**Background**

An online brand for garden and pool goods wants a cordless robotic pool cleaner: a battery machine that drives itself over the floor of a private pool and vacuums up sand and leaves. Its buyers have no cleaning system and do not want a cable in the water. The machine travels by parcel. Most returns in this class come from leaks, transport damage and runs that end too early.

**Goals**

- Clean a flat floor of up to 100 m² in one run of 2 hours.
- Work at depths to 3 m, in chlorinated water up to 32 °C, sealed to IP68.
- Hold back grains of 0.25 mm and larger, and carry 0.3 kg of wet dirt.
- Leave a wall within 10 seconds, without help from the user.
- Stop by itself when out of the water.
- Let the owner empty it without tools.
- Sell for about 180 euros, which allows a factory cost of 45 euros.

**Constraints**

- Volume: 50,000 a year.
- Size: within 400 by 400 mm in plan and 270 mm high, to suit the parcel carton.
- Mass: no more than 3.5 kg dry.
- Electrical rating: 11.1 V, 28 W. It must charge from the brand's existing 12.6 V, 1.5 A wall charger, which has a 5.5 by 2.1 mm barrel plug.
- Handling: the owner lifts it out one-handed while it is full of water. The grip must bear 85 N upward, and 1.8 N m when the machine is held on its side.
- Transport: it must survive a 0.8 m drop in its carton.
- Maker: a moulder of plastic and rubber goods that assembles by hand. Its largest press takes parts up to 400 mm across, and it does not bond housings shut, because service has to reopen them.

**Design reasoning**

## What 28 W for two hours asks of the battery

The run needs 28 W × 2 h = 56 Wh. The 12.6 V charger fixes three lithium cells in series. One string of 2.6 Ah cells holds 29 Wh and lasts an hour. Two strings hold 11.1 V × 5.2 Ah = 57.7 Wh, or 2.06 h, and ageing soon eats the spare 3%. A third string adds three cells to a tight cost, so I take six 18650 cells of 3.5 Ah, which are the same size but cost more. New, they hold 11.1 V × 7.0 Ah = 77.7 Wh, or 2.78 h. At 80% of their capacity they still hold 62.2 Wh, or 2.22 h.

The other loads are 0.03 MPa of water at 3 m, 85 N at the grip, 1.8 N m on its side, and the carton drop.

## One pump has to do three jobs

| Question | Chosen | Rejected, and why |
|---|---|---|
| Travel | The pump's outlet jet pushes the machine on four free wheels | Driven wheels: another motor and shaft seal, and every watt they use comes out of the pump's 28 W |
| Turning back | The water turns a diverter between two opposed outlets | Two pumps: a second 165 g motor, impeller and pair of seals. A servo valve: another sealed shaft and a wall sensor |
| Dry space | A pod 132 mm across in the middle | A sealed dome: about 1 m of seal that the owner opens after every run, and 1 kg of ballast for each litre of air |

The 45 euro target settles the first two rows: one motor, one sealed shaft.

## Moving the water

A 540-size motor drives a 50 mm, three-bladed impeller directly. I estimate the pump's need at 0.056 N m at 3,500 rpm, which is 20.5 W at the shaft. A plain motor of this size is rated at 0.055 N m, which leaves no continuous margin. I therefore take one with stronger magnets and 0.07 N m continuous at this speed, a quarter above that estimate, still to be proved in 32 °C water. It costs more but must not be larger, since battery, board and electrode leads leave it no room.

I expect about 45 l/min. Through the diverter's 21 × 24 mm mouth that is 1.5 m/s, and the thrust is 0.75 kg/s × 1.5 m/s = 1.1 N. Through the two 92 × 9 mm floor slots it is about 0.45 m/s. The slots are offset to opposite sides, so together they sweep 144 mm. At an estimated 16 m/min, two hours of unbroken travel would cover 276 m², or 2.8 passes over 100 m².

## Reversing without a sensor

An arched fin serves as grip and wall detector. It swings 30° each way on an axis 118 mm up. Two 63 g stainless weights hang 29 mm below the axis. Under water they weigh 1.08 N together and right the fin with up to 16 N mm.

- **Laying it back.** Swirl turns the diverter, and its 45° ramp lifts a crank pin 20 mm from the fin's axis. At 11.5° of tilt this needs at most about 13 N mm at the diverter, or 21 N mm with a friction of 0.25. I estimate the swirl at 27 to 39 N mm.
- **Travelling.** Drag on 0.011 m² of fin is about 0.47 N. That beats the weights, and the tilted fin holds the diverter's stop at one outlet.
- **At a wall.** Drag ends and the fin rises. Below 5.5° the pin drops clear, and the diverter goes half a turn.

Near release the weights give only 3 N mm, while pin friction can take 6. A stop concentric with the fin's axis could therefore jam. I curve it about a point 6 mm below the axis, so that the stop's own push adds about 5 N mm toward upright.

## Keeping water out and heat moving

The pod closes on a 130 × 3 mm ring squeezed to 2.4 mm, and outside pressure pushes the joint shut. Two lip seals guard the shaft. The 3 mm floor, taken as a clamped plate of 62 mm radius, sees 0.75 × 0.03 × 62² / 9 = 10 MPa.

The motor sheds about 8 W. A 2 mm aluminium plate spreads it over some 6,800 mm² of the pod's lid, which the pumped water crosses. The drop through 3 mm of PC is about 18 K.

## Sinking, but only just

The pod displaces about 1.1 l. Five steel plates add 0.6 kg low inside it; without them it would weigh about 0.8 kg and float. Two vents under the turret let the dome's air out.

## Dirt in, dirt out

Rubber flaps over the slots keep the dirt in. Scrapers reduce the 8 mm gap under the tub to 1.5 mm. A flat 180 micron mesh covers the tub, and four hand latches free the whole top. Drain valves open under the water's weight as the machine is lifted, behind mesh of their own.

## Lifting it full

The fin's feet snap over four barbs, at 21 N each. From there the load runs through the pivot arms, the turret, the dome and the latches. Each foot pulls 11 mm outside the turret's hold on its shaft and 34 mm from the shaft's inner bearing, so that hold takes 42.5 × 34 / 23 = 63 N. Tub, water and dirt hang on the latches with about 15 N each, if these share it evenly. In the latch's 27 × 1.4 mm back that is 15 × 5.2 / 8.8 = 9 MPa. Held on its side, the machine loads each fin stop with 1.8 N m / (2 × 25 mm) = 36 N.

## Wheels that draw arcs

The two end wheels click to -4, 0 or +6°. Settings 10° apart over the 282 mm wheelbase give a 1.6 m radius. The side wheels stay straight. One fork design serves all four places.

## Pieces at 50,000 a year

| Pieces | Material | Process and what it asks |
|---|---|---|
| Tub, turret, forks, pod cup | ABS | Injection moulded; draft, and slides for latch eyes, outlets and axle bores; the cup is moulded round its electrodes |
| Dome, fin, pod lid | PC, for the drop, the grip and the warm motor plate | Injection moulded; wider screw pilots, since PC cracks round a tight thread |
| Diverter, pivot arms, latches, jet flaps, axles | Acetal, for wet sliding and springing | Injection moulded; slides for nozzle, cam and pin bores |
| Wheels, filter frame | PP | Injection moulded |
| Impeller | PP-GF30 | Injection moulded; the parting follows the blades |
| Scrapers | TPE | Injection moulded |
| Inlet flaps, drain valves, switch boot, port cap | Silicone | Compression moulded; undercuts strip off the core |
| Filter and drain meshes | Polyester fabric | Die cut, then welded |
| Battery pad | Foam | Die cut |
| Motor plate | Aluminium 5052-H32 | Stamped, anodised |
| Ballast plates | Galvanised steel DX51D | Stamped; one die for all five |
| Fin weights | Stainless 316 | Turned |
| Water electrodes | Stainless 316 | Cold headed |
| Control board | FR4 | Etched, populated |

Bought in: motor, battery, shaft seals, seal ring, switch, charging socket, panel nuts, gasket, electrode contacts, potting resin, leads, plugs, clips, hinge pins, washers and screws.

## Leads, assembly and service

All leads stay in the pod and none crosses a moving joint. No two plugs share series and pin count, so none fits the wrong place.

1. Fit switch, socket, ballast, board and battery in the cup. Put seals and motor in the lid, screw the pod shut and leak-test it.
2. Clip on the impeller.
3. Lay diverter and pivot arms in the dome, screw on the turret, and hang the diverter from it. Screw in the pod, then pin on the jet flaps.
4. Fit wheels, rubber parts and drain meshes to the tub. Add filter, top and latches, then snap on the fin.

For service, four screws release the pod and six open it.

## Check against the brief

| Target | Verdict |
|---|---|
| 400 × 400 × 270 mm | Met: 330 × 350 × 243 mm |
| 3.5 kg dry | Met by estimate: 3.0 kg |
| 2 h at 11.1 V, 28 W | To be tested: 2.78 h from new cells, 2.22 h at 80% of their capacity |
| 100 m² floor | To be tested; the path is not planned |
| 3 m, IP68 | To be tested |
| Chlorinated water at 32 °C | To be tested: the pump needs an estimated 0.056 N m of the motor's 0.07 N m. Chlorine attacks acetal, so latches and pivot arms must be soaked under load, and need another plastic if they weaken |
| 0.25 mm grains | Missed, and still to be tested: the mesh stops them, but slits of 0.2 to 0.3 mm round its frame let some by. The frame needs a soft lip that closes them, at the price of a second moulding. Its section has to be worked out: over about 1.8 m it must seal on tub and pod, yet press too lightly to strain the latches |
| 0.3 kg of wet dirt | To be tested for loss of flow |
| Leaves a wall in 10 s | To be tested: 3 to 4 s estimated, and it depends on pin friction |
| Stops out of water | To be tested: two electrodes and the controller |
| Emptied without tools | Met: four latches |
| Grip, 85 N and 1.8 N m | To be tested, the latches above all |
| 0.8 m drop | To be tested |
| Charger | Met: 5.5 × 2.1 mm socket, three cells in series |
| Press, 400 mm | Met: largest part 350 mm |
| No bonded housings | Met: screws and latches |
| 45 euros | Not costed; the single motor, the water-driven reversal and the shared fork serve it, while the 3.5 Ah cells and the stronger magnets weigh on it. All pieces and the hand assembly have yet to be priced |

The reversing cam, which I chose in place of a second motor, is the main risk and stays open. Its pin friction has to be measured under water before release; if the pin sticks, the stop must be curved about a lower point. The controller also stops the pump for 3 s in every 2 minutes, which unloads the cam if it sticks, but can come too late for the 10 seconds at a wall.

The model below still has a filter frame without a lip. This holds up its release, since it leaves a target of the brief unmet.

design.py (build123d, millimetres) builds the pieces and their assembly, and ends with product, the parts list, where each made piece names the folder of its shop programs. Its other words: bodies: what moves as one, the first standing still; joins: how the copies of a body hold; joints: a tree, each at 0 in the pose drawn; after: joints that move first; holds_by: the pair that keeps a setting, or hand, or load; flexible: thin and springy; stops: copies that meet at the end of a range; followers: pushed along until they touch; rolls: how it runs on the floor; cables: drawn only; order: each copy with the way it comes from, and how far; show: about six seconds of the product at work; comes_out: pulls right out; along: threaded on before the wire is fixed; in_place: wound, tied or threaded where it sits; limbs: a latch, tab or flap that bends as part of its piece; yearly: how many are made in a year; spec: the ratings, loads, sizes and flows of such a product; turn: leaves its place by turning; drives: what moves each axis; tools: tool points with their payload. Part 1 of 2:

FILE: design.py
"""Cordless robotic pool cleaner. X lies along the fin's axis, Y along the travel, Z is up."""
import functools
import math

from build123d import *


# Shells
WALL = 2.5
DRAFT = 1
RIB_DRAFT = 0.6
CORNER_R, ROOT_R = 1.2, 0.6  # inside corners between walls, and roots of ribs and bosses
PLAY = 0.2  # a side, in wet plain bearings
BODY_R = 175
HALF_WIDTH = 165
FLANK_R = 550
JOINT_Z = 64  # dome on tub
DECK_Z = JOINT_Z - WALL

# Screws
BIG, BIG_PILOT, BIG_CLEAR, BIG_BOSS = 3.5, 2.8, 3.9, 7
SMALL, SMALL_PILOT, SMALL_CLEAR, SMALL_BOSS = 2.9, 2.3, 3.3, 6.4
BIG_PILOT_PC, SMALL_PILOT_PC = 3.05, 2.5  # wider in PC, which cracks round a tight thread
WASHER_D, WASHER_T = 11, 0.8

# Tub
FLOOR_Z = 8
SKIRT_Z, SKIRT_EDGE = 55, 1.2
BOWL_R, BOWL_TOP_R, BILGE_R = 163, 165, 34
RAMP = [(104, 3), (108, 24, 12), (162, DECK_Z), (180, DECK_Z), (180, 3)]  # y, z of the scoop at each end
RAMP_PLAN = [(87, 100), (111, 180), (-111, 180), (-87, 100)]
SIDE_WELL = [(106, -37, 30), (148.5, -37, 6), (166, -76), (185, -76), (185, 76), (166, 76), (148.5, 37, 6), (106, 37, 30)]
END_WELL = [(-37, 102, 34), (37, 102, 34), (37, 185), (-37, 185)]
TONGUE_IN, TONGUE_W, TONGUE_H = 2.9, 1.8, 3
KEY_W, KEY_H, KEY_DRAFT = 7, 4, 4
COLLAR_R = 67.7
INLET_X, INLET_Y, INLET_L, INLET_W, INLET_Z = 26, 85, 100, 19, 20
SLOT_Y, SLOT_L, SLOT_W = 88.5, 92, 9
PEG_D, PEG_HEAD, PEG_PLAY = 4, 5.4, 0.1  # rubber pegs of valves and scrapers
VALVE_PEG_Y, VALVE_PEGS, VALVE_PITCH = 79.5, 3, 40
VALVE_W, VALVE_T, VALVE_ROOT_Y = 22, 1.5, 83
DRAIN_AT, DRAIN_D, DRAIN_T, DRAIN_SLOTS = (-85, 62), 38, 1.2, 8
SCREEN_D, SCREEN_RIM, SCREEN_Z = 40, 2, 15  # mesh over each drain
SCRAPER_Y, SCRAPER_L, SCRAPER_PITCH, SCRAPER_GAP = 70.5, 126, 116, 1.5

# Wheels
SIDE_WHEEL_X, END_WHEEL_Y = 143, 141
WHEEL_R, DRUM_R, FLANGE_W, WHEEL_W, HUB_W = 25, 21, 4.4, 20, 22
AXLE_HEAD, AXLE_HEAD_H = 13.5, 2.6
AXLE_D, AXLE_NECK, AXLE_BARB = 7, 5.5, 6.9
FORK_GAP, FORK_OUT, FORK_RIBS, FORK_W, BRIDGE_T = 23, 32, 38, 24, 3
BRIDGE_CHAMFER = CORNER_R  # it clears the radius inside the tub's skirt
STEM_D, STEM_BOSS_Z = 8, 71.5
CATCH_ROOT, CATCH_L, CATCH_W, CATCH_T = 7, 35, 8, 2.2
PEG_FROM, STEER_PEG_W, STEER_PEG_H = 31, 2, 1.4
STEER_A, STEER_B, STEER_C = -4, 6, 0  # the three settings: paired, they give arcs of 1.6 to 4 m radius or a straight run

# Latches
LATCH_R, LATCH_Z = 169, 45
LATCH_W, LATCH_H, LATCH_FACE, LATCH_T, LATCH_DRAFT = 27, 27.2, 6.4, 1.4, 0.5
LATCH_PIN_D, LATCH_PIN_L, LUG_T, PRONG_R = 4.5, 39, 3.2, 165.1
LUG_MOUTH, LUG_SLIT_W, LUG_SLIT_H = 4.1, 1.2, 7  # the slit lets both prongs of a lug spring
NOTCH_R, NOTCH_W = 172.3, 27.8
HOOK_REACH, HOOK_TIP = 3.5, 1
HOOK_ROOT, HOOK_LIP, HOOK_RAMP, HOOK_DRAW = 16, 1, 32, 0.4  # the hook is sprung up by HOOK_DRAW, and so draws the rim shut
BEAD_Z = LATCH_Z + LATCH_H - LATCH_T + HOOK_DRAW
LATCH_OPEN = 144  # it meets the bowl

# Dome
CROWN_CENTRE, CROWN_R, SHOULDER_R, FLANK_BLEND = (76, 14), 114.5, 10, 12
GROOVE_DEEP, GROOVE_W, SIDE_GROOVE_W, SIDE_GROOVE_Z = 1.8, 8, 5, 67.5
SCALLOP_AT, SCALLOP_R, LEDGE_Z, STEP_R, STEP_Z = 166.5, 14.5, 69.5, 156.5, 70.7
WELL_X, WELL_R, WELL_IN_R, WELL_CORNER = 86.5, 33.5, 82.6, 2.5
WELL_Z = 70  # 5 mm under the weight, as a sump for grit
TOP_Z = 130
PAN_R, PAN_Z = 80.2, 104.5  # the pump's pan under the turret
DUCT_R, DUCT_Z, LAND_Z, LAND_PLAY = 26, 136.5, 111, 0.3
POST_AT, POST_D, POST_Z, DOWEL_H = 66, 12, 133.5, 2
HANGER_AT, HANGER_ANGLES = 76.5, (55, 125, 235, 305)
SADDLE_X, WEEP_D, WELL_WEEP_D, VENT_Y, VENT_Z = 55, 3, 2, 75.5, 126
HOLD_AT, HOLD_T = 46, 1.5  # ribs that hold the filter tray down

# Turret and jet flaps
TURRET_FLANK = [(79.6, 127.5), (73.8, 146), (71.3, 166.5)]
TURRET_EDGE, TURRET_Z = (68.5, 169.8), 179
FOOT_R, FOOT_Z = TURRET_FLANK[0]
HINGE_Y, HINGE_Z, FLAP_SLOPE = 78.8, 171.3, 16.5
FLAP_W, FLAP_L, FLAP_T, FLAP_FACE = 34, 37.2, 2, 2.6
EAR_W, EAR_TAIL, EAR_H = 4.6, 2.4, 3.2
FLAP_PIN_D, FLAP_PIN_L, FLAP_PIN_GRIP, KNURL_D, KNURLS = 2, 8, 0.02, 2.2, 10  # the hinge pins' knurl bites into the ears
FRAME_W, ROOF_Z = 40, 168.4
JET_W, JET_LOW, JET_HIGH, JET_IN_R, DIVIDER_T = 30, 137, 166.4, 62.3, 1.6
FLAP_OPEN = 180 - FLAP_SLOPE + math.degrees(math.asin((HINGE_Z - ROOF_Z) / math.hypot(EAR_TAIL, EAR_H)) - math.atan2(EAR_H, -EAR_TAIL))  # the ears meet the roof

# Fin
FIN_OUTER = [(102.4, 126.5), (103.2, 144), (107.6, 166.5), (111.2, 183), (110.9, 196), (101.4, 217.3), (80.2, 232.6), (55, 238.3), (0, 243)]
FIN_INNER = [(86.8, 126.5), (87.3, 144), (88.3, 161), (82.2, 180.5), (68.4, 193.8), (50, 199.4), (0, 203)]
FIN_RIBS = [((0, 205), (0, 241)), ((24.8, 204), (26.7, 240)), ((48.8, 201.5), (53.4, 236.5)), ((71.4, 194.3), (85.6, 228))]
FIN_T, FIN_WEB, FIN_BORDER, FIN_RIB_W, FIN_RIB_T = 6, 1.8, 3, 1.8, 4
FIN_X, SOCKET_W, SOCKET_T, SOCKET_WALL, SOCKET_LOW = 94.4, 18, 11.6, 1.8, 110
SOCKET_TOP = FIN_OUTER[0][1] + 1
PIVOT_Z, PIVOT_D, FIN_SWING = 118, 8, 30
BARB_X, BARB_Z, BARB_W, BARB_H, BARB_OUT, OVERTRAVEL = 90.6, 114, 4, 4, 0.9, 0.4
SLIT_X, SLIT_W, CHANNEL_WALL = 95.4, 1.2, 2.4
WEIGHT_D, WEIGHT_L, WEIGHT_CHAMFER, WEIGHT_THREAD = 28, 13, 0.5, 4
WEIGHT_X, WEIGHT_ARM, BLADE_W, BLADE_T = 99, 29, 12, 4
TANG_X = BARB_X - BARB_W / 2
TANG_T = SOCKET_T - 2 * SOCKET_WALL - 0.2

# Diverter
SHROUD_R, SHROUD_WALL, SHROUD_Z, SHROUD_TOP = 29.2, 2, 107, 166
SPINDLE_Z, HUB_D, SHROUD_FLOAT = 161, 11.4, 0.4  # it hangs on a boss of the turret, between a washer and four ribs
NOZZLE_W, NOZZLE_LOW, NOZZLE_HIGH, NOZZLE_R = 21, 139, 163, 60.5
VANES, VANE_R, VANE_T = 3, 14, 1

# Reversing cam. The pump's swirl turns the diverter, whose ramp lifts a crank pin and so lays the fin back; its stop then meets the pin with the nozzle at an outlet.
# While the robot travels, drag keeps the fin back. If it stands, the weights right the fin, the pin drops under the stop, and the diverter goes on to the other outlet.
CRANK_X, CRANK_PIN_AT, CRANK_PIN_D, CRANK_PIN_X, CRANK_BOSS = 51.5, (-20, 2.5), 4.5, 35, 7.5
CAM_ROOT, CAM_X, CAM_R, CAM_T, CAM_GAP, CREST_W = 12, 40, 50, 2, 1.8, 1.5  # the pin touches at CAM_X
TILT_HOLD, TILT_LIFT, TILT_RUN = 5.5, 11.5, 25  # of the fin: the stop holds, the ramp ends, the nozzle is square to the outlet
TOE_Z, RAMP_EDGE = 0.9, 0.4  # the ramp's foot over the shroud's rim, and the radius of its edges
STOP_SPARE = 3  # degrees of the fin that the stop reaches past its swing
STOP_OVERHANG = 6  # the stop is curved about a point so far under the fin's axis, which makes up for the pin's friction

# Impeller
PROP_R, PROP_HUB, PROP_Z, PROP_H, PROP_FLOAT = 25, 10, 106, 14, 0.3
BLADES, BLADE_SPAN, BLADE_PITCH, BLADE_THICK = 3, 95, 21, (1.1, 1.9, 2.2, 1.9, 1.1)

# Filter tray
TRAY_IN, TRAY_T, TRAY_BAND, TRAY_BAY_R, TRAY_HOLE_R, SPOKE_W, MESH_T, MESH_LAP = 5.3, 3, 7, 31.5, 66.4, 6, 0.3, 3
TRAY_CHAMFER = 1  # it leads the pod in, and clears the radius under its flange

# Sealed pod
POD_WALL = 3
POD_Z, POD_R, POD_TOP_R, POD_FLOOR_R = 12, 65, 66, 1
POD_FLOOR = POD_Z + POD_WALL
SHOULDER_Z, FLANGE_Z, FLANGE_R = 67.3, 77, 72
GROOVE_IN_R, GROOVE_OUT_R, GROOVE_Z, GROOVE_CORNER = 65, 69.3, 70.3, 0.8  # for an O-ring 130 x 3
CORD, CORD_SQUEEZED, RING_BORE = 3, 2.4, 130
LID_Z, LID_SCREW_AT, LID_SCREWS = 91, 76, 6
LID_IN_Z = LID_Z - POD_WALL
EAR_Z, LID_EAR_W = FLANGE_Z + 4, 10
MOTOR_D, MOTOR_L, MOTOR_BOSS, MOTOR_BOSS_H, MOTOR_PITCH, MOTOR_TABS = 35.8, 50, 13, 4.5, 25, 11.8  # face of a 540 motor: pilot and two M3
SHAFT_D, SHAFT_FLAT, SHAFT_END = 3.175, 1.1, 2
CLIP_D, CLIP_OUT, CLIP_T = 2.3, 6, 0.6  # groove and E-clip to DIN 6799
SEAL_D, SEAL_W = 10, 4  # seat of the shaft seals
PLATE_T, PLATE_SCREW_AT, PLATE_BOSS, PLATE_BOSS_Z = 2, 32, 8, 98.6
PLATE = [(-59, 14, 4), (-59, -18, 20), (-30, -54, 20), (30, -54, 20), (59, -18, 20), (59, 14, 4)]  # it lies against the lid, over which all the pump's water flows
PLATE_SCREWS = [(-PLATE_SCREW_AT, 0), (PLATE_SCREW_AT, 0), (0, -PLATE_SCREW_AT)]
MOTOR_Z = LID_IN_Z - PLATE_T
HEAD_POCKET, HEAD_POCKET_H = 6.6, 2.8  # for the motor's screws
SEAL_Z = MOTOR_Z + MOTOR_BOSS_H + 0.2
NOSE_Z = SEAL_Z + 2 * SEAL_W + 3.3
PACK_L, PACK_W, PACK_H, PACK_Y, PAD_T, CRADLE_Z = 56.5, 38, 69.5, 39, 5, 60  # six 18650 cells
BALLAST_R, BALLAST_Y, BALLAST_T, BALLAST_PLATES, BALLAST_BAY = 60, 6, 3, 5, 20.5
BALLAST_SCREWS = [(-20, -38), (20, -38)]
BALLAST_TOP = POD_FLOOR + BALLAST_PLATES * BALLAST_T
POD_POST_D, BALLAST_PLAY = 7.6, 0.3
BOARD_Z, BOARD_T = 39, 1.6
BOARD = [(-42, -21), (42, -21), (42, -42), (24, -56), (-24, -56), (-42, -42)]
BOARD_HOLES = [(-37, -26), (37, -26), (0, -51)]
PLUGS = {"battery": (-29, -27.5), "switch": (-4, -27.5), "motor": (7, -27.5), "charge": (-35, -37.5), "water": (34.5, -33)}  # pin 1 of each
SWITCH_AT, SWITCH_D, SWITCH_FLATS, SWITCH_HEAD = (44.5, 21), 16, 15, 18  # 16 mm panel hole with two flats
SWITCH_Z, SWITCH_NUT_Z = 16.5, 23
WALL_WEB, CRADLE_WEB = 23, [(40, 31.5), (29.7, 31.5), (29.7, 24.5), (27.5, 20.8), (35, 13.3)]  # they tie the switch's boss to its neighbours
BOOT_R, BOOT_T, BOOT_BEAD, BOOT_GROOVE, BOOT_GROOVE_Z = 11, 1, 2, 1.6, 20.5  # the groove squeezes the boot's bead by a fifth
PORT_AT, PORT_D, PORT_WELL, PORT_DEEP = (-44, 19), 12, 17, 8  # M12 panel hole with two flats
PORT_FLANGE, GASKET_T, GASKET_SQUEEZED = 15.6, 1, 0.8
PORT_Z = POD_Z + PORT_DEEP - GASKET_SQUEEZED
ELECTRODES, ELECTRODE_D, ELECTRODE_L, ELECTRODE_HEAD, ELECTRODE_HEAD_H = [(0, -10), (0, 10)], 2.4, 12.5, 5, 1.4
ANCHOR_D, ANCHOR_FROM, ANCHOR_TO = 2, 2, 2.8  # the cup's plastic grips this groove
POT_D, POT_H = 6.4, 3
CONTACT_Z, CONTACT_L = 19, 10  # push-on contact for a 0.093 inch pin

SUB, KEEP = Mode.SUBTRACT, Mode.INTERSECT
BASE = Align.CENTER, Align.CENTER, Align.MIN
ALONG_Y = Plane(origin=(0, 0, 0), x_dir=(-1, 0, 0), z_dir=(0, 1, 0))
SIDES = [Rot(Z=0), Rot(Z=180)]


def polar(radius, angle):
    return radius * math.cos(math.radians(angle)), radius * math.sin(math.radians(angle))


def lean(height, angle=DRAFT):
    return height * math.tan(math.radians(angle))


def outline(*corners):
    """A polygon; a third number rounds that corner."""
    turn = sum(a[0] * b[1] - a[1] * b[0] for a, b in zip(corners, corners[1:] + corners[:1]))
    with BuildSketch() as sketch:
        Polygon(*[corner[:2] for corner in corners[::1 if turn > 0 else -1]], align=None)
        for u, v, *radius in corners:
            if radius:
                fillet(sketch.vertices().sort_by_distance((u, v, 0))[0], radius[0])
    return sketch.sketch


def patch(u0, u1, v0, v1, *radius):
    return outline((u0, v0, *radius), (u1, v0, *radius), (u1, v1, *radius), (u0, v1, *radius))


def grown(shape, amount):
    with BuildSketch() as sketch:
        add(shape)
        if amount:
            offset(amount=amount, kind=Kind.INTERSECTION)
    return sketch.sketch


def drafted(shape, start, end, angle=DRAFT, plane=Plane.XY):
    """The shape drawn from start to end along the plane's normal, narrowing on its way."""
    with BuildPart() as body:
        extrude(shape, abs(end - start), dir=(0, 0, 1))
        if angle:
            draft(body.faces() - body.faces().filter_by(Plane.XY), Plane.XY, angle)
    return plane.offset(start).location * (body.part if end > start else body.part.mirror(Plane.XY))


def prism(shape, start, end, plane=Plane.XY):
    return drafted(shape, start, end, 0, plane)


def nosed(solid, radius, end=-1):
    """The solid with the rim of its top face rounded; end 0 takes its bottom face."""
    with BuildPart() as body:
        add(solid)
        fillet(body.faces().sort_by(Axis.Z)[end].edges(), radius)
    return body.part


def both_ways(shape, half, plane, angle=RIB_DRAFT):
    """The shape drawn to both sides of a parting plane."""
    with BuildPart() as body:
        add([drafted(shape, 0, half, angle, plane), drafted(shape, 0, -half, angle, plane)])
    return body.part


def turned(*corners):
    """A profile of radii and heights, turned about Z."""
    with BuildPart() as body:
        with BuildSketch(Plane.XZ):
            add(outline(*corners))
        revolve(axis=Axis.Z)
    return body.part


def pin(d, start, end, angle=0, at=(0, 0), plane=Plane.XY):
    """A round pin or boss, d across at start; a positive angle narrows it toward end."""
    return plane.location * Pos(*at) * turned((0, start), (d / 2, start), (d / 2 - lean(abs(end - start), angle), end), (0, end))


def pilot(d, mouth, end, at=(0, 0)):
    """The cored hole for a tapping screw."""
    return pin(d + 0.1, mouth, end, RIB_DRAFT, at)


def plan(inset=0):
    """The body from above: a circle with a flank on each side."""
    with BuildSketch() as sketch:
        Circle(BODY_R - inset)
        for side in (1, -1):
            with Locations(Location((side * (HALF_WIDTH - FLANK_R), 0, 0), 90)):
                Circle(FLANK_R - inset, mode=KEEP)
    return sketch.sketch


def latch_places():
    return PolarLocations(0, 4, 45)


def scoop(inset):
    with BuildPart() as hollow:
        add(prism(grown(outline(*RAMP), inset), -120, 120, Plane.YZ))
        add(drafted(grown(outline(*RAMP_PLAN), inset), 0, JOINT_Z + inset + 1), mode=KEEP)
        fillet([edge for edge in hollow.edges() if abs(edge.center().X) > BODY_R / 3 and FLOOR_Z < edge.center().Z < DECK_Z - 1 and edge.center().Y < BODY_R], CORNER_R + inset)
    return hollow.part


def wheel_wells(inset, roof):
    return [drafted(grown(outline(*well), inset), FLOOR_Z - 1, roof) for well in (SIDE_WELL, END_WELL)]


def inlet_mouth(inset):
    mouth = patch(INLET_X - INLET_L / 2, INLET_X + INLET_L / 2, INLET_Y - INLET_W / 2, INLET_Y + INLET_W / 2, 2)
    return drafted(grown(mouth, inset), FLOOR_Z - 1, INLET_Z - WALL + inset)


def collar_bore(inset):
    return pin(2 * (COLLAR_R + inset), FLOOR_Z - 1, JOINT_Z + inset + 1, DRAFT)


def bowl(inset, *rim):
    return turned((0, FLOOR_Z + inset), (BOWL_R - inset, FLOOR_Z + inset, BILGE_R - inset), *rim, (0, rim[-1][1]))


def tub_body():
    """The bowl with its scoops, wheel wells, collar and inlets; it flares into the deck."""
    neck, flare = BOWL_TOP_R - (BOWL_TOP_R - BOWL_R) * WALL / (JOINT_Z - FLOOR_Z), BOWL_TOP_R + 2 * CORNER_R
    with BuildPart() as body:
        add(bowl(0, (neck, DECK_Z, CORNER_R), (flare, DECK_Z), (flare, JOINT_Z)))
        add(prism(plan(1), 0, JOINT_Z), mode=KEEP)
        with PolarLocations(0, 2):
            add([scoop(0), *[nosed(well, CORNER_R) for well in wheel_wells(0, DECK_Z)]], mode=SUB)
        add([collar_bore(0), *[side * nosed(inlet_mouth(0), CORNER_R) for side in SIDES]], mode=SUB)
        fillet(body.edges(Select.NEW).group_by(Axis.Z)[0], CORNER_R + WALL)
    return body.part


def tub_room(inset=WALL):
    """What the tub holds, that far inside its skin, with every corner rounded."""
    top = JOINT_Z + inset
    with BuildPart() as room:
        add(bowl(inset, (BOWL_TOP_R - inset, top)))
        add([collar_bore(inset), *[side * hollow for side in SIDES for hollow in (scoop(inset), inlet_mouth(inset), *wheel_wells(inset, top + 1))]], mode=SUB)
        fillet(room.edges(Select.NEW).filter_by_position(Axis.Z, 0, top - 0.1), CORNER_R)
    return room.part


def latch_eye():
    """The bore through a pair of lugs."""
    return pin(LATCH_PIN_D + PLAY, -NOTCH_W / 2 - LUG_T - 1, NOTCH_W / 2 + LUG_T + 1, at=(LATCH_R, LATCH_Z), plane=Plane.XZ)


def lug_side():
    """Two prongs, between which the latch's pin snaps in from below; the shut latch pulls it up into the eye."""
    mouth, slit, root = LUG_MOUTH / 2, LUG_SLIT_W / 2, LATCH_Z + LUG_SLIT_H - 0.5
    with BuildSketch() as side:
        add(outline((150, JOINT_Z), (150, root), (PRONG_R - 0.1, root, 0.6), (PRONG_R + 0.1, LATCH_Z - 3, 0.6), (174, LATCH_Z - 3.8, 1.2), (175.5, JOINT_Z)))
        with Locations((LATCH_R, LATCH_Z)):
            add(outline((-mouth, 0), (-mouth, -1.9), (-mouth - 1, -4.2), (mouth + 1, -4.2), (mouth, -1.9), (mouth, 0)), mode=SUB)
            add(outline((-slit - 0.1, 0), (slit + 0.1, 0), (slit, LUG_SLIT_H, slit - 0.05), (-slit, LUG_SLIT_H, slit - 0.05)), mode=SUB)
    return side.sketch


def steering_peg(play=0):
    """The ridge on the tip of a fork's catch; with play, its groove in the tub."""
    half = STEER_PEG_W / 2 + play / 2
    ridge = outline((-half, DECK_Z), (half, DECK_Z), (0.15, DECK_Z + STEER_PEG_H + play), (-0.15, DECK_Z + STEER_PEG_H + play))
    return prism(ridge, PEG_FROM - 3 * play, CATCH_L - 0.5 + 3 * play, ALONG_Y)


def fork_places():
    """Front, right, rear and left; each fork's catch points along the travel."""
    return [Location((0, -END_WHEEL_Y, 0)), Location((SIDE_WHEEL_X, 0, 0), 180), Location((0, END_WHEEL_Y, 0), 180), Location((-SIDE_WHEEL_X, 0, 0))]


@functools.cache
def make_tub():
    groove = steering_peg(PLAY / 4)  # blind, so that no water passes the filter by
    with BuildPart() as tub:
        add(drafted(plan(), JOINT_Z, SKIRT_Z))
        fillet(tub.faces().sort_by(Axis.Z)[0].edges(), SKIRT_EDGE)
        add(nosed(drafted(plan(WALL - 0.1), SKIRT_Z - 1, DECK_Z), CORNER_R), mode=SUB)
        add(pin(2 * (COLLAR_R + 10), SKIRT_Z, JOINT_Z), mode=SUB)
        add(tub_body())
        with latch_places():
            add(prism(patch(NOTCH_R, BODY_R + 1, -NOTCH_W / 2, NOTCH_W / 2), SKIRT_Z - 1, JOINT_Z) - drafted(patch(150, NOTCH_R + 0.1, -30, 30), JOINT_Z, SKIRT_Z - 1), mode=SUB)
            add(drafted(patch(LATCH_R, BODY_R + 1, -NOTCH_W / 2 - 0.3, NOTCH_W / 2 + 0.3), SKIRT_Z - 1, DECK_Z), mode=SUB)
            cheek = prism(lug_side(), -20, 20, Plane.XZ)
            for side in (1, -1):
                lug = drafted(patch(161, 174.1, side * NOTCH_W / 2, side * (NOTCH_W / 2 + LUG_T)), DECK_Z + 1, LATCH_Z - 4, RIB_DRAFT)
                add((lug & cheek) - latch_eye())
        add(tub_room(), mode=SUB)
        with BuildSketch(Plane.XY.offset(JOINT_Z)):  # the tongue centres the dome
            add(plan(TONGUE_IN))
            add(plan(TONGUE_IN + TONGUE_W), mode=SUB)
            with PolarLocations(BODY_R, 4, 45):
                Rectangle(20, NOTCH_W + 9, mode=SUB)
            with PolarLocations(BODY_R, 2, 90):
                Rectangle(20, 22, mode=SUB)
        extrude(amount=TONGUE_H)
        with PolarLocations(0, 2):
            add(drafted(patch(-KEY_W / 2, KEY_W / 2, BODY_R - 3, BODY_R - 0.3, 0.8), JOINT_Z, JOINT_Z + KEY_H, KEY_DRAFT))
            add(prism(patch(INLET_X - SLOT_L / 2, INLET_X + SLOT_L / 2, SLOT_Y - SLOT_W / 2, SLOT_Y + SLOT_W / 2, 3), INLET_Z - WALL, INLET_Z), mode=SUB)
            for k in range(VALVE_PEGS):
                add(pin(PEG_D + PEG_PLAY, INLET_Z - WALL, INLET_Z, at=(INLET_X + (k - 1) * VALVE_PITCH, VALVE_PEG_Y)), mode=SUB)
            for side in (1, -1):
                add(pin(PEG_D + PEG_PLAY, FLOOR_Z, FLOOR_Z + WALL, at=(INLET_X + side * SCRAPER_PITCH / 2, SCRAPER_Y)), mode=SUB)
        with BuildSketch(Plane.XY.offset(FLOOR_Z)):  # a grille over each drain valve
            with PolarLocations(0, 2):
                with Locations(DRAIN_AT):
                    Circle((PEG_D + PEG_PLAY) / 2)
                    with PolarLocations(DRAIN_D / 2 - 8, DRAIN_SLOTS):
                        SlotOverall(11, 3.4)
        extrude(amount=WALL, mode=SUB)
        with PolarLocations(0, 2):  # a rim round each grille carries its mesh
            rim, floor = SCREEN_D / 2, FLOOR_Z + WALL
            add(Pos(*DRAIN_AT) * turned((rim - SCREEN_RIM - 0.1, floor - 0.5), (rim + 0.1, floor - 0.5), (rim, SCREEN_Z), (rim - SCREEN_RIM, SCREEN_Z)))
            fillet(tub.edges(Select.NEW), ROOT_R)
        with Locations(*fork_places()):
            add(pin(STEM_D + 5, JOINT_Z - 0.5, STEM_BOSS_Z, DRAFT))
            fillet(tub.edges(Select.NEW), CORNER_R)
            add(pin(STEM_D + 2 * PLAY + 0.1, DECK_Z, STEM_BOSS_Z, RIB_DRAFT), mode=SUB)
            add(Rot(Z=STEER_C) * groove, mode=SUB)
        for side, angle in ((1, STEER_A), (-1, STEER_B)):  # ribs behind each fork's bridge stop the end wheels at settings A and B, and hold the side wheels straight
            setting, face = Rot(Z=angle), -FORK_W / 2 - PLAY / 2
            stop = drafted(patch(side * 8, side * (FORK_RIBS / 2 - 1), face - 2.2, face), DECK_Z, DECK_Z - 2.5, RIB_DRAFT)
            with Locations(*fork_places()[::2]):
                add(setting * groove, mode=SUB)
                add(setting * stop)
            with Locations(*fork_places()[1::2]):
                add(stop)
    return tub.part


@functools.cache
def dome_skin(inset=0):
    """The plain dome, that far under its skin: a ring-shaped crown on a skirt, blended into the two flanks."""
    (centre_r, centre_z), radius, low = CROWN_CENTRE, CROWN_R - inset, JOINT_Z - inset
    with BuildPart() as skin:
        with BuildSketch(Plane.XZ) as section:
            with Locations(CROWN_CENTRE):
                Circle(radius)
            add(patch(0, centre_r, centre_z, centre_z + radius))
            add(outline((0, low), (BODY_R - inset, low), (BODY_R - inset - lean(80, 2), low + 80), (0, low + 80)), mode=KEEP)
            fillet(section.vertices().sort_by(Axis.X)[-2], SHOULDER_R - inset)
        revolve(axis=Axis.Z)
    with BuildPart() as flanked:
        add(Rot(Z=90) * skin.part)
        for side in (1, -1):
            add(Pos(side * (HALF_WIDTH - FLANK_R), 0) * Rot(Z=90) * pin(2 * (FLANK_R - inset), low, TOP_Z, 2), mode=KEEP)
        flanks = [face for face in flanked.faces().filter_by(GeomType.CONE) if abs(face.center().Y) < 1 and face.bounding_box().size.X < 20]
        fillet([edge for face in flanks for edge in face.edges() if edge.center().Z > low + 0.1], FLANK_BLEND - inset)
    return flanked.part


def well_plan(inset):
    with BuildSketch() as sketch:
        with Locations(Location((WELL_X, 0, 0), 180)):
            Circle(WELL_R + inset)
        with Locations(Rot(Z=180)):
            Circle(WELL_IN_R - inset, mode=SUB)
        fillet(sketch.vertices(), WELL_CORNER + inset)
    return sketch.sketch


def scallop(inset, floor=LEDGE_Z):
    wide = SCALLOP_R + inset + lean(TOP_Z - LEDGE_Z)
    arch = outline((SCALLOP_AT - wide, -wide, wide - 0.5), (190, -wide), (190, wide), (SCALLOP_AT - wide, wide, wide - 0.5))
    return nosed(drafted(arch, TOP_Z, floor - inset), CORNER_R + inset, 0)


def dome_hollows(inset, recess):
    """The pump's pan, the fin's wells and a recess for each latch."""
    pan = turned((0, PAN_Z - inset), (PAN_R + inset - lean(TOP_Z - PAN_Z), PAN_Z - inset, CORNER_R + inset), (PAN_R + inset, TOP_Z), (0, TOP_Z))
    well = nosed(drafted(well_plan(inset), TOP_Z, WELL_Z - inset), CORNER_R + inset, 0)
    return [pan, *[side * well for side in SIDES], *[place * recess for place in latch_places()]]


def chimney(inset):
    """It leads the dome's air under the turret."""
    half, edge = WEEP_D / 2 + 0.7 + WALL - inset, 0.5 + WALL - inset
    return nosed(drafted(patch(-half, half, VENT_Y - half, PAN_R + 3 * WALL, half - 0.6), PAN_Z - inset - 1, VENT_Z - inset), edge)


def latch_notch(inset):
    return drafted(patch(NOTCH_R - inset - 0.3, 190, -NOTCH_W / 2 - inset - 0.2, NOTCH_W / 2 + inset + 0.2), LEDGE_Z + 4, JOINT_Z - 4)


def dome_body():
    """The dome from outside; each latch's scallop has a step at the back of its ledge."""
    step = drafted(patch(WELL_X, STEP_R, -2 * SCALLOP_R, 2 * SCALLOP_R), LEDGE_Z - 1, STEP_Z + 2, 2)
    with BuildPart() as body:
        add(dome_skin())
        add(dome_hollows(0, scallop(0, STEP_Z) + (scallop(0) - step)), mode=SUB)
        with PolarLocations(0, 2):
            add(chimney(0))
        fillet(body.edges(Select.NEW), ROOT_R)
        with latch_places():
            add(latch_notch(0), mode=SUB)
    return body.part


def grooves(inset):
    """The ways of the four grooves; those under the jets flare at both ends."""
    half, side = GROOVE_W / 2 + inset, SIDE_GROOVE_W / 2 + inset
    flank = [(FRAME_W / 2 + inset, 70), (FRAME_W / 2 + inset, 98 + inset, 3), (half, 105 + inset, 16 - inset), (half, 171 - inset), (half + 2.8, 173 - inset), (half + 2.8, 180)]
    end = prism(outline(*flank, *[(-u, *rest) for u, *rest in flank[::-1]]), JOINT_Z - 5, TOP_Z)
    side += lean(TOP_Z - SIDE_GROOVE_Z, RIB_DRAFT) / 2
    return end, drafted(patch(WELL_X + 20, 180, -side, side), TOP_Z, SIDE_GROOVE_Z, RIB_DRAFT)


def dome_room(inset=WALL):
    """What the dome holds, that far inside its skin, with its corners rounded."""
    with BuildPart() as room:
        add(dome_skin(inset))
        with PolarLocations(0, 2):
            for way in grooves(inset):
                add(way - dome_skin(inset + GROOVE_DEEP), mode=SUB)
        add(dome_hollows(inset, scallop(inset)), mode=SUB)
        fillet([edge for edge in room.edges(Select.NEW) if edge.length > 2 * GROOVE_DEEP], CORNER_R)
        with PolarLocations(0, 2):
            add(chimney(inset))
        with latch_places():
            add(latch_notch(inset), mode=SUB)
    return room.part


def key_notch():
    low, high, half = JOINT_Z - 3, JOINT_Z + KEY_H + 0.3, KEY_W / 2 + PLAY
    foot, top = half + lean(JOINT_Z - low, KEY_DRAFT), half - lean(high - JOINT_Z, KEY_DRAFT)
    return prism(outline((-foot, low), (foot, low), (top, high, 0.5), (-top, high, 0.5)), BODY_R - 6, BODY_R + 2, ALONG_Y)


def post_places():
    return PolarLocations(POST_AT, 4, 45)


def tray_ribs():
    """Suction lifts the filter tray against these, beside and behind one end wheel and one side wheel."""
    low, half, bay = JOINT_Z + TRAY_T + PLAY, HOLD_T / 2, END_WHEEL_Y - TRAY_BAY_R
    plans = [patch(-1, 1, bay - 10, bay - 1)]
    for side in (1, -1):
        across = side * HOLD_AT - half, side * HOLD_AT + half
        plans += [patch(*across, BODY_R - 18, BODY_R), patch(HALF_WIDTH - 13, HALF_WIDTH, *across), patch(bay - 6, bay + 1, side * 8 - half, side * 8 + half)]
    return [drafted(rib, low, TOP_Z, -RIB_DRAFT) for rib in plans]


@functools.cache
def make_dome():
    floor = PAN_Z - WALL
    stop = WEIGHT_ARM * math.sin(math.radians(FIN_SWING)) + WEIGHT_D / 2
    stop_z = PIVOT_Z - WEIGHT_ARM * math.cos(math.radians(FIN_SWING))
    with BuildPart() as room:
        add(dome_room())
        with PolarLocations(0, 2):
            add(tray_ribs(), mode=SUB)
    with BuildPart() as dome:
        add(dome_body())
        with PolarLocations(0, 2):
            for way in grooves(0):
                add(way - dome_skin(GROOVE_DEEP), mode=SUB)
            add(key_notch(), mode=SUB)
        add(room.part, mode=SUB)
        with latch_places():  # the hook rides up the bead's slope and snaps over it, just past centre; a finger has room between it and the step
            bead = outline((LATCH_R - 0.1, LEDGE_Z), (NOTCH_R - 0.3, LEDGE_Z), (LATCH_R + 0.8, BEAD_Z, 0.6), (LATCH_R + 0.3, BEAD_Z, 0.3))
            add(prism(bead, -LATCH_W / 2 + 1, LATCH_W / 2 - 1, Plane.XZ))
        add(pin(2 * (DUCT_R + WALL + 0.1), PAN_Z, DUCT_Z, RIB_DRAFT))
        land = SHROUD_R - LAND_PLAY  # the diverter's lower bearing
        add(turned((0, PAN_Z - 0.5), (land + 0.03, PAN_Z - 0.5), (land - 0.05, LAND_Z), (land - 0.8, LAND_Z + 2), (0, LAND_Z + 2)))
        fillet(dome.edges(Select.NEW).group_by(Axis.Z)[0], CORNER_R)
        add(turned((0, floor), (DUCT_R + 2, floor), (DUCT_R + 0.35, floor + 2), (DUCT_R, DUCT_Z), (0, DUCT_Z)), mode=SUB)
        with post_places():  # hollow posts for the turret's screws
            add(pin(POST_D + 0.7, PAN_Z - 0.5, POST_Z, RIB_DRAFT))
            fillet(dome.edges(Select.NEW), CORNER_R)
            add(nosed(pin(POST_D - 3.7, floor, POST_Z - WALL, RIB_DRAFT), 0.5), mode=SUB)
            add(pin(BIG_CLEAR, POST_Z - WALL, POST_Z), mode=SUB)
        with PolarLocations(POST_AT, 2, 45):  # two of them take the turret's bosses as dowels
            bore, top = BIG_BOSS / 2 + 0.15, POST_Z + DOWEL_H
            add(turned((bore, POST_Z), (POST_D / 2 - 0.2, POST_Z), (POST_D / 2 - 0.25, top), (bore + 0.6, top), (bore + 0.03, top - 0.6)))
        with Locations(*[polar(HANGER_AT, angle) for angle in HANGER_ANGLES]):  # the pod hangs on four bosses
            add(pin(BIG_BOSS, EAR_Z, floor + 1, -RIB_DRAFT))
            fillet(dome.edges(Select.NEW), ROOT_R)
            add(pilot(BIG_PILOT_PC, EAR_Z, floor), mode=SUB)
        with PolarLocations(0, 2):  # bearings and stops of the fin
            add(drafted(patch(SADDLE_X, SADDLE_X + 2, -7, 7), PAN_Z - 0.5, PIVOT_Z + 2, RIB_DRAFT))
            fillet(dome.edges(Select.NEW), ROOT_R)
            bore, flare = PIVOT_D / 2 + PLAY, lean(TOP_Z - PIVOT_Z)
            add(pin(2 * bore, SADDLE_X - 1, WELL_X, at=(0, PIVOT_Z), plane=Plane.YZ), mode=SUB)
            add(prism(outline((-bore, PIVOT_Z), (bore, PIVOT_Z), (bore + flare, TOP_Z), (-bore - flare, TOP_Z)), SADDLE_X - 1, WELL_X, Plane.YZ), mode=SUB)
            for side in (1, -1):
                face = stop - lean(stop_z - WELL_Z, RIB_DRAFT)
                add(drafted(patch(WEIGHT_X - 8, WEIGHT_X - 5.8, side * face, side * (WELL_R + 0.3)), WELL_Z - 0.5, stop_z + 4, RIB_DRAFT))
                fillet(dome.edges(Select.NEW), ROOT_R)
            add(pin(WELL_WEEP_D, WELL_Z - WALL, WELL_Z, at=(WELL_X + 20, 0)), mode=SUB)  # wells and pan drain
            add(pin(WEEP_D, floor, PAN_Z, at=(0, PAN_R - 16)), mode=SUB)
            add(pin(WEEP_D, VENT_Z - WALL - 1, VENT_Z, at=(0, VENT_Y)), mode=SUB)  # the air leaves here as it sinks
    return dome.part


def turret_body(inset=0):
    """The turret's hollow flank and shallow crown, that far under its skin."""
    flank = [(r - inset, z - inset * drop) for (r, z), drop in zip(TURRET_FLANK, (0.05, 0.2, 0.3))]
    edge, top = (TURRET_EDGE[0] - 0.4 * inset, TURRET_EDGE[1] - 0.95 * inset), (0, TURRET_Z - inset)
    with BuildPart() as body:
        with BuildSketch(Plane.XZ) as section:
            with BuildLine():
                ThreePointArc(*flank)
                Line(flank[2], edge)
                TangentArc(top, edge, tangent=(1, 0))
                Polyline(top, (0, flank[0][1]), flank[0])
            make_face()
            fillet([section.vertices().sort_by_distance((*corner, 0))[0] for corner in (flank[2], edge)], 2.5 - inset / 2)
        revolve(axis=Axis.Z)
    return body.part


def on_flap(out, down):
    """Y and Z of a point that lies so far out from the jet flap's hinge and so far down its slope."""
    c, s = polar(1, FLAP_SLOPE)
    return HINGE_Y + out * c + down * s, HINGE_Z + out * s - down * c


def jet_bores():
    return [drafted(patch(side * DIVIDER_T / 2, side * JET_W / 2, JET_LOW, JET_HIGH, 1), 94, JET_IN_R - 4, RIB_DRAFT, ALONG_Y) for side in (1, -1)]


def jet_frame():
    """The sloping frame of one outlet: cheeks with lugs, the flap's seat and a sill."""
    seat, face, gap = FLAP_FACE - FLAP_T, FLAP_FACE - 0.1, FLAP_W / 2 + 0.3
    ledge, sill = on_flap(seat, FLAP_L + 1), on_flap(face, FLAP_L + 3.2)
    slope = Plane(origin=(0, HINGE_Y, HINGE_Z), x_dir=(-1, 0, 0), z_dir=(0, *polar(1, FLAP_SLOPE)))
    with BuildPart() as frame:
        add(prism(outline((60, FOOT_Z + 1), (75, FOOT_Z + 1), (*sill, 0.6), (*on_flap(face, -3), 2.4), (*on_flap(-2.4, -3.4), 2), (70.5, ROOF_Z), (60, ROOF_Z)), -30, 30, Plane.YZ))
        add(drafted(patch(-FRAME_W / 2 - 1, FRAME_W / 2 + 1, -60, 20), -26, 5, 2 * DRAFT, slope), mode=KEEP)
        roof_end = (HINGE_Z + seat * math.sin(math.radians(FLAP_SLOPE)) - ROOF_Z) / math.cos(math.radians(FLAP_SLOPE))
        bed = prism(outline((59, ROOF_Z), on_flap(seat, roof_end), ledge, (100, ledge[1]), (100, 185), (59, 185)), -30, 30, Plane.YZ)
        add(bed & drafted(patch(-gap - 0.35, gap + 0.35, -60, 30), 10, -26, 2 * DRAFT, slope), mode=SUB)
        add(drafted(patch(-gap, gap, 120, sill[1] - 0.1), 95, 59, DRAFT, ALONG_Y), mode=SUB)
        add(pin(FLAP_PIN_D + 2 * PLAY, -30, 30, at=(HINGE_Y, HINGE_Z), plane=Plane.YZ), mode=SUB)
    return frame.part


@functools.cache
def make_turret():
    inside = turret_body(WALL / 2)
    with BuildPart() as turret:
        add(turret_body())
        with PolarLocations(0, 2):
            add(jet_frame())
        add(turret_body(WALL), mode=SUB)
        with PolarLocations(0, 2):
            stub = drafted(patch(-JET_W / 2 - WALL, JET_W / 2 + WALL, 50, 80), TURRET_Z, JET_LOW - WALL + 0.3, RIB_DRAFT)
            add((stub - pin(2 * JET_IN_R, TURRET_Z, FOOT_Z, -RIB_DRAFT)) & inside)
            for bore in jet_bores():
                add(bore, mode=SUB)
            tab = drafted(patch(FOOT_R - WALL - 0.2, FOOT_R + 1, -7, 7), FOOT_Z, PIVOT_Z + 1.5, RIB_DRAFT)  # it holds the fin's pivot down
            add((tab & pin(2 * FOOT_R, FOOT_Z, PIVOT_Z, RIB_DRAFT)) - pin(PIVOT_D + 2 * PLAY, 70, 85, at=(0, PIVOT_Z), plane=Plane.YZ))
        with PolarLocations(0, 4, 45):
            boss = pin(BIG_BOSS, POST_Z, TURRET_Z, -RIB_DRAFT, at=(POST_AT, 0)) + drafted(patch(POST_AT, 80, -1.6, 1.6), TURRET_Z, POST_Z + DOWEL_H + 1, RIB_DRAFT)
            add(boss & inside)
            add(pilot(BIG_PILOT, POST_Z, TURRET_FLANK[2][1] - 1.5, (POST_AT, 0)), mode=SUB)
        add(Rot(Z=45) * pin(BIG_BOSS, SPINDLE_Z, TURRET_Z - 1, -RIB_DRAFT))  # the diverter's spindle
        with PolarLocations(0, 4):
            add(drafted(patch(BIG_BOSS / 2 - 1, HUB_D / 2, -0.7, 0.7), SHROUD_TOP + SHROUD_FLOAT, TURRET_Z - 1, -RIB_DRAFT))
        add(pilot(BIG_PILOT, SPINDLE_Z, TURRET_Z - WALL - 0.2), mode=SUB)
    return turret.part


def flap_bores():
    return [pin(FLAP_PIN_D - FLAP_PIN_GRIP, side * (FLAP_W / 2 - EAR_W), side * FLAP_W / 2, plane=Plane.YZ) for side in (1, -1)]


@functools.cache
def make_jet_flap():
    with BuildPart() as flap:
        plate = outline((-FLAP_W / 2, -1), (-FLAP_W / 2, -FLAP_L, 1), (FLAP_W / 2, -FLAP_L, 1), (FLAP_W / 2, -1))
        add(prism(plate, FLAP_FACE - FLAP_T, FLAP_FACE, ALONG_Y))
        ear = outline((FLAP_FACE, -2.4), (FLAP_FACE, EAR_H, 2), (-EAR_TAIL, EAR_H), (-EAR_TAIL, -2.4, 2.2))
        for side in (1, -1):
            add(prism(ear, side * (FLAP_W / 2 - EAR_W), side * FLAP_W / 2, Plane.YZ))
        add(flap_bores(), mode=SUB)
    return flap.part


def fin_band(inset=0):
    """The arch, that far inside its edges."""
    with BuildSketch() as band:
        with BuildLine():
            arches = []
            for half, inward in ((FIN_OUTER, 90), (FIN_INNER, -90)):
                edge = Spline(*half, *[(-x, z) for x, z in half[-2::-1]], mode=Mode.PRIVATE)
                start = inset / edge.length
                places = [start + (1 - 2 * start) * k / 32 for k in range(33)]
                arches.append(Spline(*[edge @ place + (edge % place).rotate(Axis.Z, inward) * inset for place in places]))
            for end in (0, 1):
                Line(*[arch @ end for arch in arches])
        make_face()
        if inset:
            fillet(band.vertices(), inset)
    return band.sketch


def socket_room():
    """The hollow of a foot of the fin, open toward the turret for the pivot."""
    half = SOCKET_T / 2 - SOCKET_WALL + 0.1
    return drafted(patch(FIN_X - SOCKET_W / 2 - 2, FIN_X + SOCKET_W / 2 - CHANNEL_WALL + 0.1, -half, half, 0.6), SOCKET_LOW - 1, SOCKET_TOP - WALL, RIB_DRAFT)


@functools.cache
def make_fin():
    with BuildPart() as fin:
        add(prism(fin_band(), -FIN_T / 2, FIN_T / 2, Plane.XZ))
        fillet([edge for edge in fin.edges() if edge.length > 100], 1.2)
        for side in (1, -1):
            add(prism(fin_band(FIN_BORDER), side * FIN_WEB / 2, side * FIN_T, Plane.XZ), mode=SUB)
        for (x0, z0), (x1, z1) in FIN_RIBS:
            rib = outline((x0 - FIN_RIB_W / 2, z0), (x0 + FIN_RIB_W / 2, z0), (x1 + FIN_RIB_W / 2, z1), (x1 - FIN_RIB_W / 2, z1))
            with PolarLocations(0, 2 if x0 else 1):
                add(prism(rib, -FIN_RIB_T / 2, FIN_RIB_T / 2, Plane.XZ))
        with PolarLocations(0, 2):  # outside the slit a foot is a stiff channel, which takes the fin's moment; inside it two tongues spring over the barbs
            foot = both_ways(patch(FIN_X - SOCKET_W / 2, FIN_X + SOCKET_W / 2, SOCKET_LOW, SOCKET_TOP, 1), SOCKET_T / 2, Plane.XZ, DRAFT)
            window = prism(patch(BARB_X - BARB_W / 2 - PLAY, BARB_X + BARB_W / 2 + PLAY, BARB_Z, BARB_Z + OVERTRAVEL + BARB_H + PLAY, 0.2), -10, 10, Plane.XZ)
            slit = prism(patch(SLIT_X, SLIT_X + SLIT_W, SOCKET_LOW - 1, SOCKET_TOP - WALL - 1.5, SLIT_W / 2 - 0.05), -10, 10, Plane.XZ)
            add(foot - socket_room() - window - slit)
    return fin.part

@functools.cache
def make_pivot_arm():
    """Its origin is on the fin's axis, at the robot's middle."""
    x0, x1, x2 = TANG_X, FIN_X + SOCKET_W / 2 - CHANNEL_WALL - PLAY, WEIGHT_X + BLADE_T
    top, shoulder, catch = SOCKET_TOP - WALL - PIVOT_Z, SOCKET_LOW - PIVOT_Z - 2 * PLAY, BARB_Z + OVERTRAVEL - PIVOT_Z
    half, radius = BLADE_W / 2, CRANK_PIN_D / 2
    with BuildSketch() as crank:
        Circle(PIVOT_D / 2 + 3)
        with Locations(CRANK_PIN_AT):
            Circle(CRANK_BOSS / 2)
        (y, z), hub, boss = CRANK_PIN_AT, PIVOT_D / 2 + 2.8, CRANK_BOSS / 2
        add(outline((0, -hub), (0, hub), (y, z + boss), (y, z - boss)))
    with BuildPart() as arm:
        add(both_ways(patch(x0, x1, shoulder - 1, top, 1), TANG_T / 2, Plane.XZ))
        add(pin(PIVOT_D, CRANK_X + 1, x0 + 1, plane=Plane.YZ))
        add(pin(PIVOT_D + 3, WELL_IN_R + 0.7, FIN_X - SOCKET_W / 2 - 0.1, plane=Plane.YZ))
        add(both_ways(patch(x0, x2 - 0.2, shoulder - BLADE_T, shoulder), half, Plane.XZ))
        blade = prism(outline((-half, shoulder - 0.5), (-half, -WEIGHT_ARM - half, 5), (half, -WEIGHT_ARM - half, 5), (half, shoulder - 0.5)), WEIGHT_X, x2, Plane.YZ)
        add(blade - pin(4.3, WEIGHT_X, x2, at=(0, -WEIGHT_ARM), plane=Plane.YZ))
        for side in (1, -1):
            face, out = side * TANG_T / 2, side * (TANG_T / 2 + BARB_OUT)
            add(prism(outline((0, catch), (out, catch), (out, catch + 0.8), (face, catch + BARB_H), (0, catch + BARB_H)), x0 + 0.1, x0 + BARB_W, Plane.YZ))
            add(prism(outline((face - side * 0.6, top + 0.1), (out, top + 0.1), (out, top - 2.4)), x0 - 1, x2, Plane.YZ), mode=SUB)  # lead-in
            add(prism(patch(x0 + BARB_W, x1 - 3.2, shoulder - BLADE_T + 1.6, top - 3, 1), side * 1.5, side * TANG_T, Plane.XZ), mode=SUB)
        add(prism(crank.sketch, CRANK_X, SADDLE_X, Plane.YZ) & both_ways(patch(CRANK_X - 1, SADDLE_X - 0.4, -20, 20), 30, Plane.XZ))
        crank_pin = turned((0, CRANK_PIN_X), (radius, CRANK_PIN_X, radius - 0.05), (radius + lean(CRANK_X - CRANK_PIN_X, 0.5), CRANK_X - 0.8), (radius + 0.9, CRANK_X), (0, CRANK_X))
        add(Plane.YZ.location * Pos(*CRANK_PIN_AT) * crank_pin)
        add(pin(PIVOT_D / 2 + 0.2, CRANK_X, x0 + 1.5, RIB_DRAFT, plane=Plane.YZ), mode=SUB)
    return arm.part


@functools.cache
def make_fin_weight():
    with BuildPart() as weight:
        Cylinder(WEIGHT_D / 2, WEIGHT_L, align=BASE)
        chamfer(weight.edges().filter_by(GeomType.CIRCLE), WEIGHT_CHAMFER)
        Cylinder(WEIGHT_THREAD / 2, WEIGHT_L, align=BASE, mode=SUB)
    return weight.part


def nozzle_bore():
    return drafted(patch(-NOZZLE_W / 2, NOZZLE_W / 2, NOZZLE_LOW, NOZZLE_HIGH, 1.5), NOZZLE_R + 1, 14, RIB_DRAFT, ALONG_Y)


def shroud_body(inset=0):
    radius, top = SHROUD_R + SHROUD_WALL - inset, SHROUD_TOP - inset
    return Rot(Z=180) * turned((0, SHROUD_Z), (radius, SHROUD_Z), (radius - lean(top - SHROUD_Z, RIB_DRAFT), top, 10 - inset), (0, top))


def crank_pin(tilt):
    """Y and Z of the crank pin from the fin's axis, with the fin laid back so far."""
    (y, z), (c, s) = CRANK_PIN_AT, polar(1, tilt)
    return y * c + z * s, z * c - y * s


PIN_R = CRANK_PIN_D / 2
STOP_R = math.dist(crank_pin(TILT_RUN), (0, -STOP_OVERHANG)) + PIN_R
STOP_ARC = [math.degrees(math.asin((crank_pin(tilt)[1] + STOP_OVERHANG) / (STOP_R - PIN_R))) for tilt in (TILT_HOLD, FIN_SWING + STOP_SPARE)]  # both its ends are square
CREST_Y = PIN_R + CAM_GAP + CREST_W - math.sqrt((STOP_R - PIN_R) ** 2 - (crank_pin(TILT_LIFT)[1] + STOP_OVERHANG) ** 2)
CREST_Z = crank_pin(TILT_LIFT)[1] - PIN_R


def standing_angle():
    """Of the diverter, when its ramp touches the pin of the upright fin."""
    x, (y, z) = CRANK_PIN_X + PIN_R, CRANK_PIN_AT
    touch = CREST_Y + CREST_Z + (PIN_R + 0.03) * math.sqrt(2) - z
    return math.degrees(math.asin(-touch / math.hypot(x, y)) - math.atan2(-y, x))


def cam_blades():
    """The ramp, at 45 degrees so that the pin can also push it back, and the stop behind it."""
    low, web, end = SHROUD_Z - PIVOT_Z + TOE_Z, CAM_T * math.sqrt(2), CREST_Y - CREST_W
    toe = CREST_Y + CREST_Z - low
    ramp = outline(*[(*corner, RAMP_EDGE) for corner in ((end, CREST_Z), (CREST_Y, CREST_Z), (toe, low), (toe - web, low), (end, CREST_Z + CREST_W - web))])
    with BuildSketch() as stop:
        with Locations((0, -STOP_OVERHANG)):
            Circle(STOP_R + CAM_T)
            Circle(STOP_R, mode=SUB)
        add(outline((0, -STOP_OVERHANG), *[(-y, z - STOP_OVERHANG) for y, z in (polar(CAM_R, angle) for angle in STOP_ARC)]), mode=KEEP)
    blades = [drafted(section, CAM_X, CAM_R, RIB_DRAFT, Plane.YZ) + drafted(section, CAM_X, CAM_ROOT, -RIB_DRAFT, Plane.YZ) for section in (ramp, stop.sketch)]
    return [Pos(0, 0, PIVOT_Z) * blade & pin(2 * CAM_R, SHROUD_Z, SHROUD_TOP) for blade in blades]


@functools.cache
def make_diverter():
    bore, corner = BIG_BOSS / 2 + PLAY, SHROUD_WALL / 2
    with BuildPart() as room:
        add(shroud_body(SHROUD_WALL))
        with PolarLocations(0, VANES, 30):  # the pump's swirl turns it by these
            add(drafted(patch(VANE_R, SHROUD_R + 1, -VANE_T / 2, VANE_T / 2), NOZZLE_LOW, SHROUD_TOP, -RIB_DRAFT), mode=SUB)
        fillet(room.edges(Select.NEW), ROOT_R)
        add(pin(HUB_D, SPINDLE_Z, SHROUD_TOP, -RIB_DRAFT), mode=SUB)
        fillet(room.edges(Select.NEW), corner)
    with BuildPart() as diverter:
        add(shroud_body())
        nozzle = patch(-NOZZLE_W / 2 - SHROUD_WALL, NOZZLE_W / 2 + SHROUD_WALL, NOZZLE_LOW - SHROUD_WALL, NOZZLE_HIGH + SHROUD_WALL, 3)
        add(drafted(nozzle, 14, NOZZLE_R + 1, RIB_DRAFT, ALONG_Y) & pin(2 * NOZZLE_R, SHROUD_Z, SHROUD_TOP))
        fillet(diverter.edges(Select.NEW), corner)
        for blade, root in zip(cam_blades(), (ROOT_R, corner)):
            add(blade)
            fillet(diverter.edges(Select.NEW), root)
        add([room.part, nozzle_bore()], mode=SUB)
        add(turned((0, SPINDLE_Z), (bore, SPINDLE_Z), (bore + 0.06, SHROUD_TOP - 0.4), (bore + 0.45, SHROUD_TOP), (0, SHROUD_TOP)), mode=SUB)
    return diverter.part


def blade_stations():
    """Angle, height and thickness of a blade's sections; turning left seen from above, it lifts the water."""
    for k, thick in enumerate(BLADE_THICK):
        angle = BLADE_SPAN * (k / (len(BLADE_THICK) - 1) - 0.5)
        yield angle, PROP_H / 2 - BLADE_PITCH * angle / 360, thick


def shaft_section(play):
    with BuildSketch() as section:
        Circle(SHAFT_D / 2 + play)
        add(patch(SHAFT_FLAT + play, 5, -5, 5), mode=SUB)
    return section.sketch


@functools.cache
def make_impeller():
    with BuildPart() as blade:
        for angle, height, thick in blade_stations():
            with BuildSketch(Plane.XZ.rotated((0, 0, angle))):
                add(patch(PROP_HUB / 2 - 1, PROP_R, height - thick / 2, height + thick / 2))
        loft()
    with BuildPart() as impeller:
        add(turned((0, 0), (PROP_HUB / 2 - 0.1, 0), (PROP_HUB / 2, PROP_H / 2), (PROP_HUB / 2 - 0.1, PROP_H), (0, PROP_H)))
        with PolarLocations(0, BLADES):
            add(blade.part)
        for end in (0, PROP_H):
            add(drafted(shaft_section(0.09), end, PROP_H / 2, RIB_DRAFT), mode=SUB)
    return impeller.part


def latch_pocket():
    """It cores the pin between the lugs, from the side that faces the bowl."""
    return drafted(patch(-LATCH_W / 2 + 1.5, LATCH_W / 2 - 1.5, -1.1, 1.1, 1), -LATCH_PIN_D, 1.2, DRAFT, Plane.YZ)


@functools.cache
def make_latch():
    """Its origin is the middle of its pin; X points away from the robot. The sizes hold at half its width."""
    inner, under, stock = LATCH_FACE - LATCH_T, LATCH_H - LATCH_T, lean(LATCH_W / 2, LATCH_DRAFT)
    root = -0.7
    lip = root - HOOK_LIP / math.tan(math.radians(HOOK_RAMP))
    side = outline((0, -0.4), (LATCH_FACE, -0.4, 1.5), (LATCH_FACE, LATCH_H, 4), (0.5, LATCH_H, 4), (-HOOK_REACH, LATCH_H + HOOK_TIP, 0.5), (-HOOK_REACH, under - HOOK_LIP + 0.6, 0.4),
                   (lip - 0.1, under - HOOK_LIP - 0.1, 0.6), (root, under, 0.5), (inner, under, 4 - LATCH_T), (inner, 1.4, 1), (0, 1.4))
    with BuildPart() as latch:
        add(drafted(grown(side, stock), -LATCH_W / 2, LATCH_W / 2, LATCH_DRAFT, Plane.XZ))
        add(pin(LATCH_PIN_D + 4 * stock, -LATCH_W / 2, LATCH_W / 2, LATCH_DRAFT, plane=Plane.XZ))
        for end in (1, -1):
            add(pin(LATCH_PIN_D, end * LATCH_W / 2, end * LATCH_PIN_L / 2, LATCH_DRAFT, plane=Plane.XZ))
        fillet([face.edges()[0] for face in (latch.faces().sort_by(Axis.Y)[0], latch.faces().sort_by(Axis.Y)[-1])], 0.8)
        add(latch_pocket(), mode=SUB)
    return latch.part


@functools.cache
def make_wheel():
    """It runs on its narrow flange."""
    low, high, bore, hub, rim = -WHEEL_W / 2, WHEEL_W / 2, AXLE_D / 2 + PLAY, AXLE_D / 2 + WALL, DRUM_R - WALL
    web, mouth = low + FLANGE_W / 2, bore + lean(HUB_W / 2, RIB_DRAFT)
    with BuildPart() as wheel:
        add(turned((mouth, -HUB_W / 2), (hub, -HUB_W / 2), (hub + 0.1, web + 1, 0.8), (rim - 0.6, web + 1, 1), (rim, low, 0.8), (WHEEL_R, low, FLANGE_W / 2 - 0.05),
                   (WHEEL_R, low + FLANGE_W, FLANGE_W / 2 - 0.05), (DRUM_R + 0.2, low + FLANGE_W, 0.5), (DRUM_R, high, 0.8), (rim + 0.3, high, 0.5),
                   (rim + 0.1, web + 1 + WALL, 1), (hub + 0.2, web + 1 + WALL, 0.8), (hub, HUB_W / 2), (mouth, HUB_W / 2), (bore, 0)))
    return wheel.part


def fork_bores():
    """For the axle's head end and for its neck."""
    return [pin(d + PLAY, side * FORK_GAP / 2, side * FORK_RIBS / 2, at=(0, WHEEL_R), plane=Plane.YZ) for d, side in ((AXLE_D, -1), (AXLE_NECK, 1))]


@functools.cache
def make_fork():
    under, half = DECK_Z - BRIDGE_T, FORK_W / 2
    tip, end = half - 0.5, FORK_RIBS / 2
    flat, edge = end - BRIDGE_CHAMFER, DECK_Z - BRIDGE_CHAMFER
    with BuildSketch() as ribs:
        add(patch(-6, 6, WHEEL_R, under))
        add(patch(-3.6, 3.6, WHEEL_R + 11, under + 3, 1.5), mode=SUB)
        with Locations((0, WHEEL_R)):
            Circle(AXLE_HEAD / 2 + 1, mode=SUB)
    with BuildPart() as fork:
        add(prism(patch(-end, end, -half, half, 1), under, DECK_Z))
        add(prism(outline((-end, under), (end, under), (end, edge), (flat, DECK_Z), (-flat, DECK_Z), (-end, edge)), -FORK_W, FORK_W, Plane.XZ), mode=KEEP)
        add(prism(outline((-half, under), (-tip, WHEEL_R - tip, tip - 0.2), (tip, WHEEL_R - tip, tip - 0.2), (half, under)), -FORK_OUT / 2, FORK_OUT / 2, Plane.YZ))
        add(drafted(patch(-FORK_GAP / 2 - 0.4, FORK_GAP / 2 + 0.4, -20, 20), FLOOR_Z, under, RIB_DRAFT), mode=SUB)
        for side in (1, -1):
            add(prism(ribs.sketch, side * FORK_OUT / 2, side * FORK_RIBS / 2, Plane.YZ))
        for bore in fork_bores():
            add(bore, mode=SUB)
        add(prism(patch(-CATCH_W / 2 - 1.5, CATCH_W / 2 + 1.5, CATCH_ROOT, half + 1), under, DECK_Z), mode=SUB)
        add(prism(outline((-CATCH_W / 2, CATCH_ROOT), (CATCH_W / 2, CATCH_ROOT), (CATCH_W / 2, CATCH_L, 2.5), (-CATCH_W / 2, CATCH_L, 2.5)), DECK_Z - CATCH_T, DECK_Z))
        add(steering_peg())  # it clicks from groove to groove
        add(pin(STEM_D + 0.1, DECK_Z, STEM_BOSS_Z + PLAY, RIB_DRAFT))
        add(pilot(BIG_PILOT, STEM_BOSS_Z + PLAY, under), mode=SUB)
    return fork.part
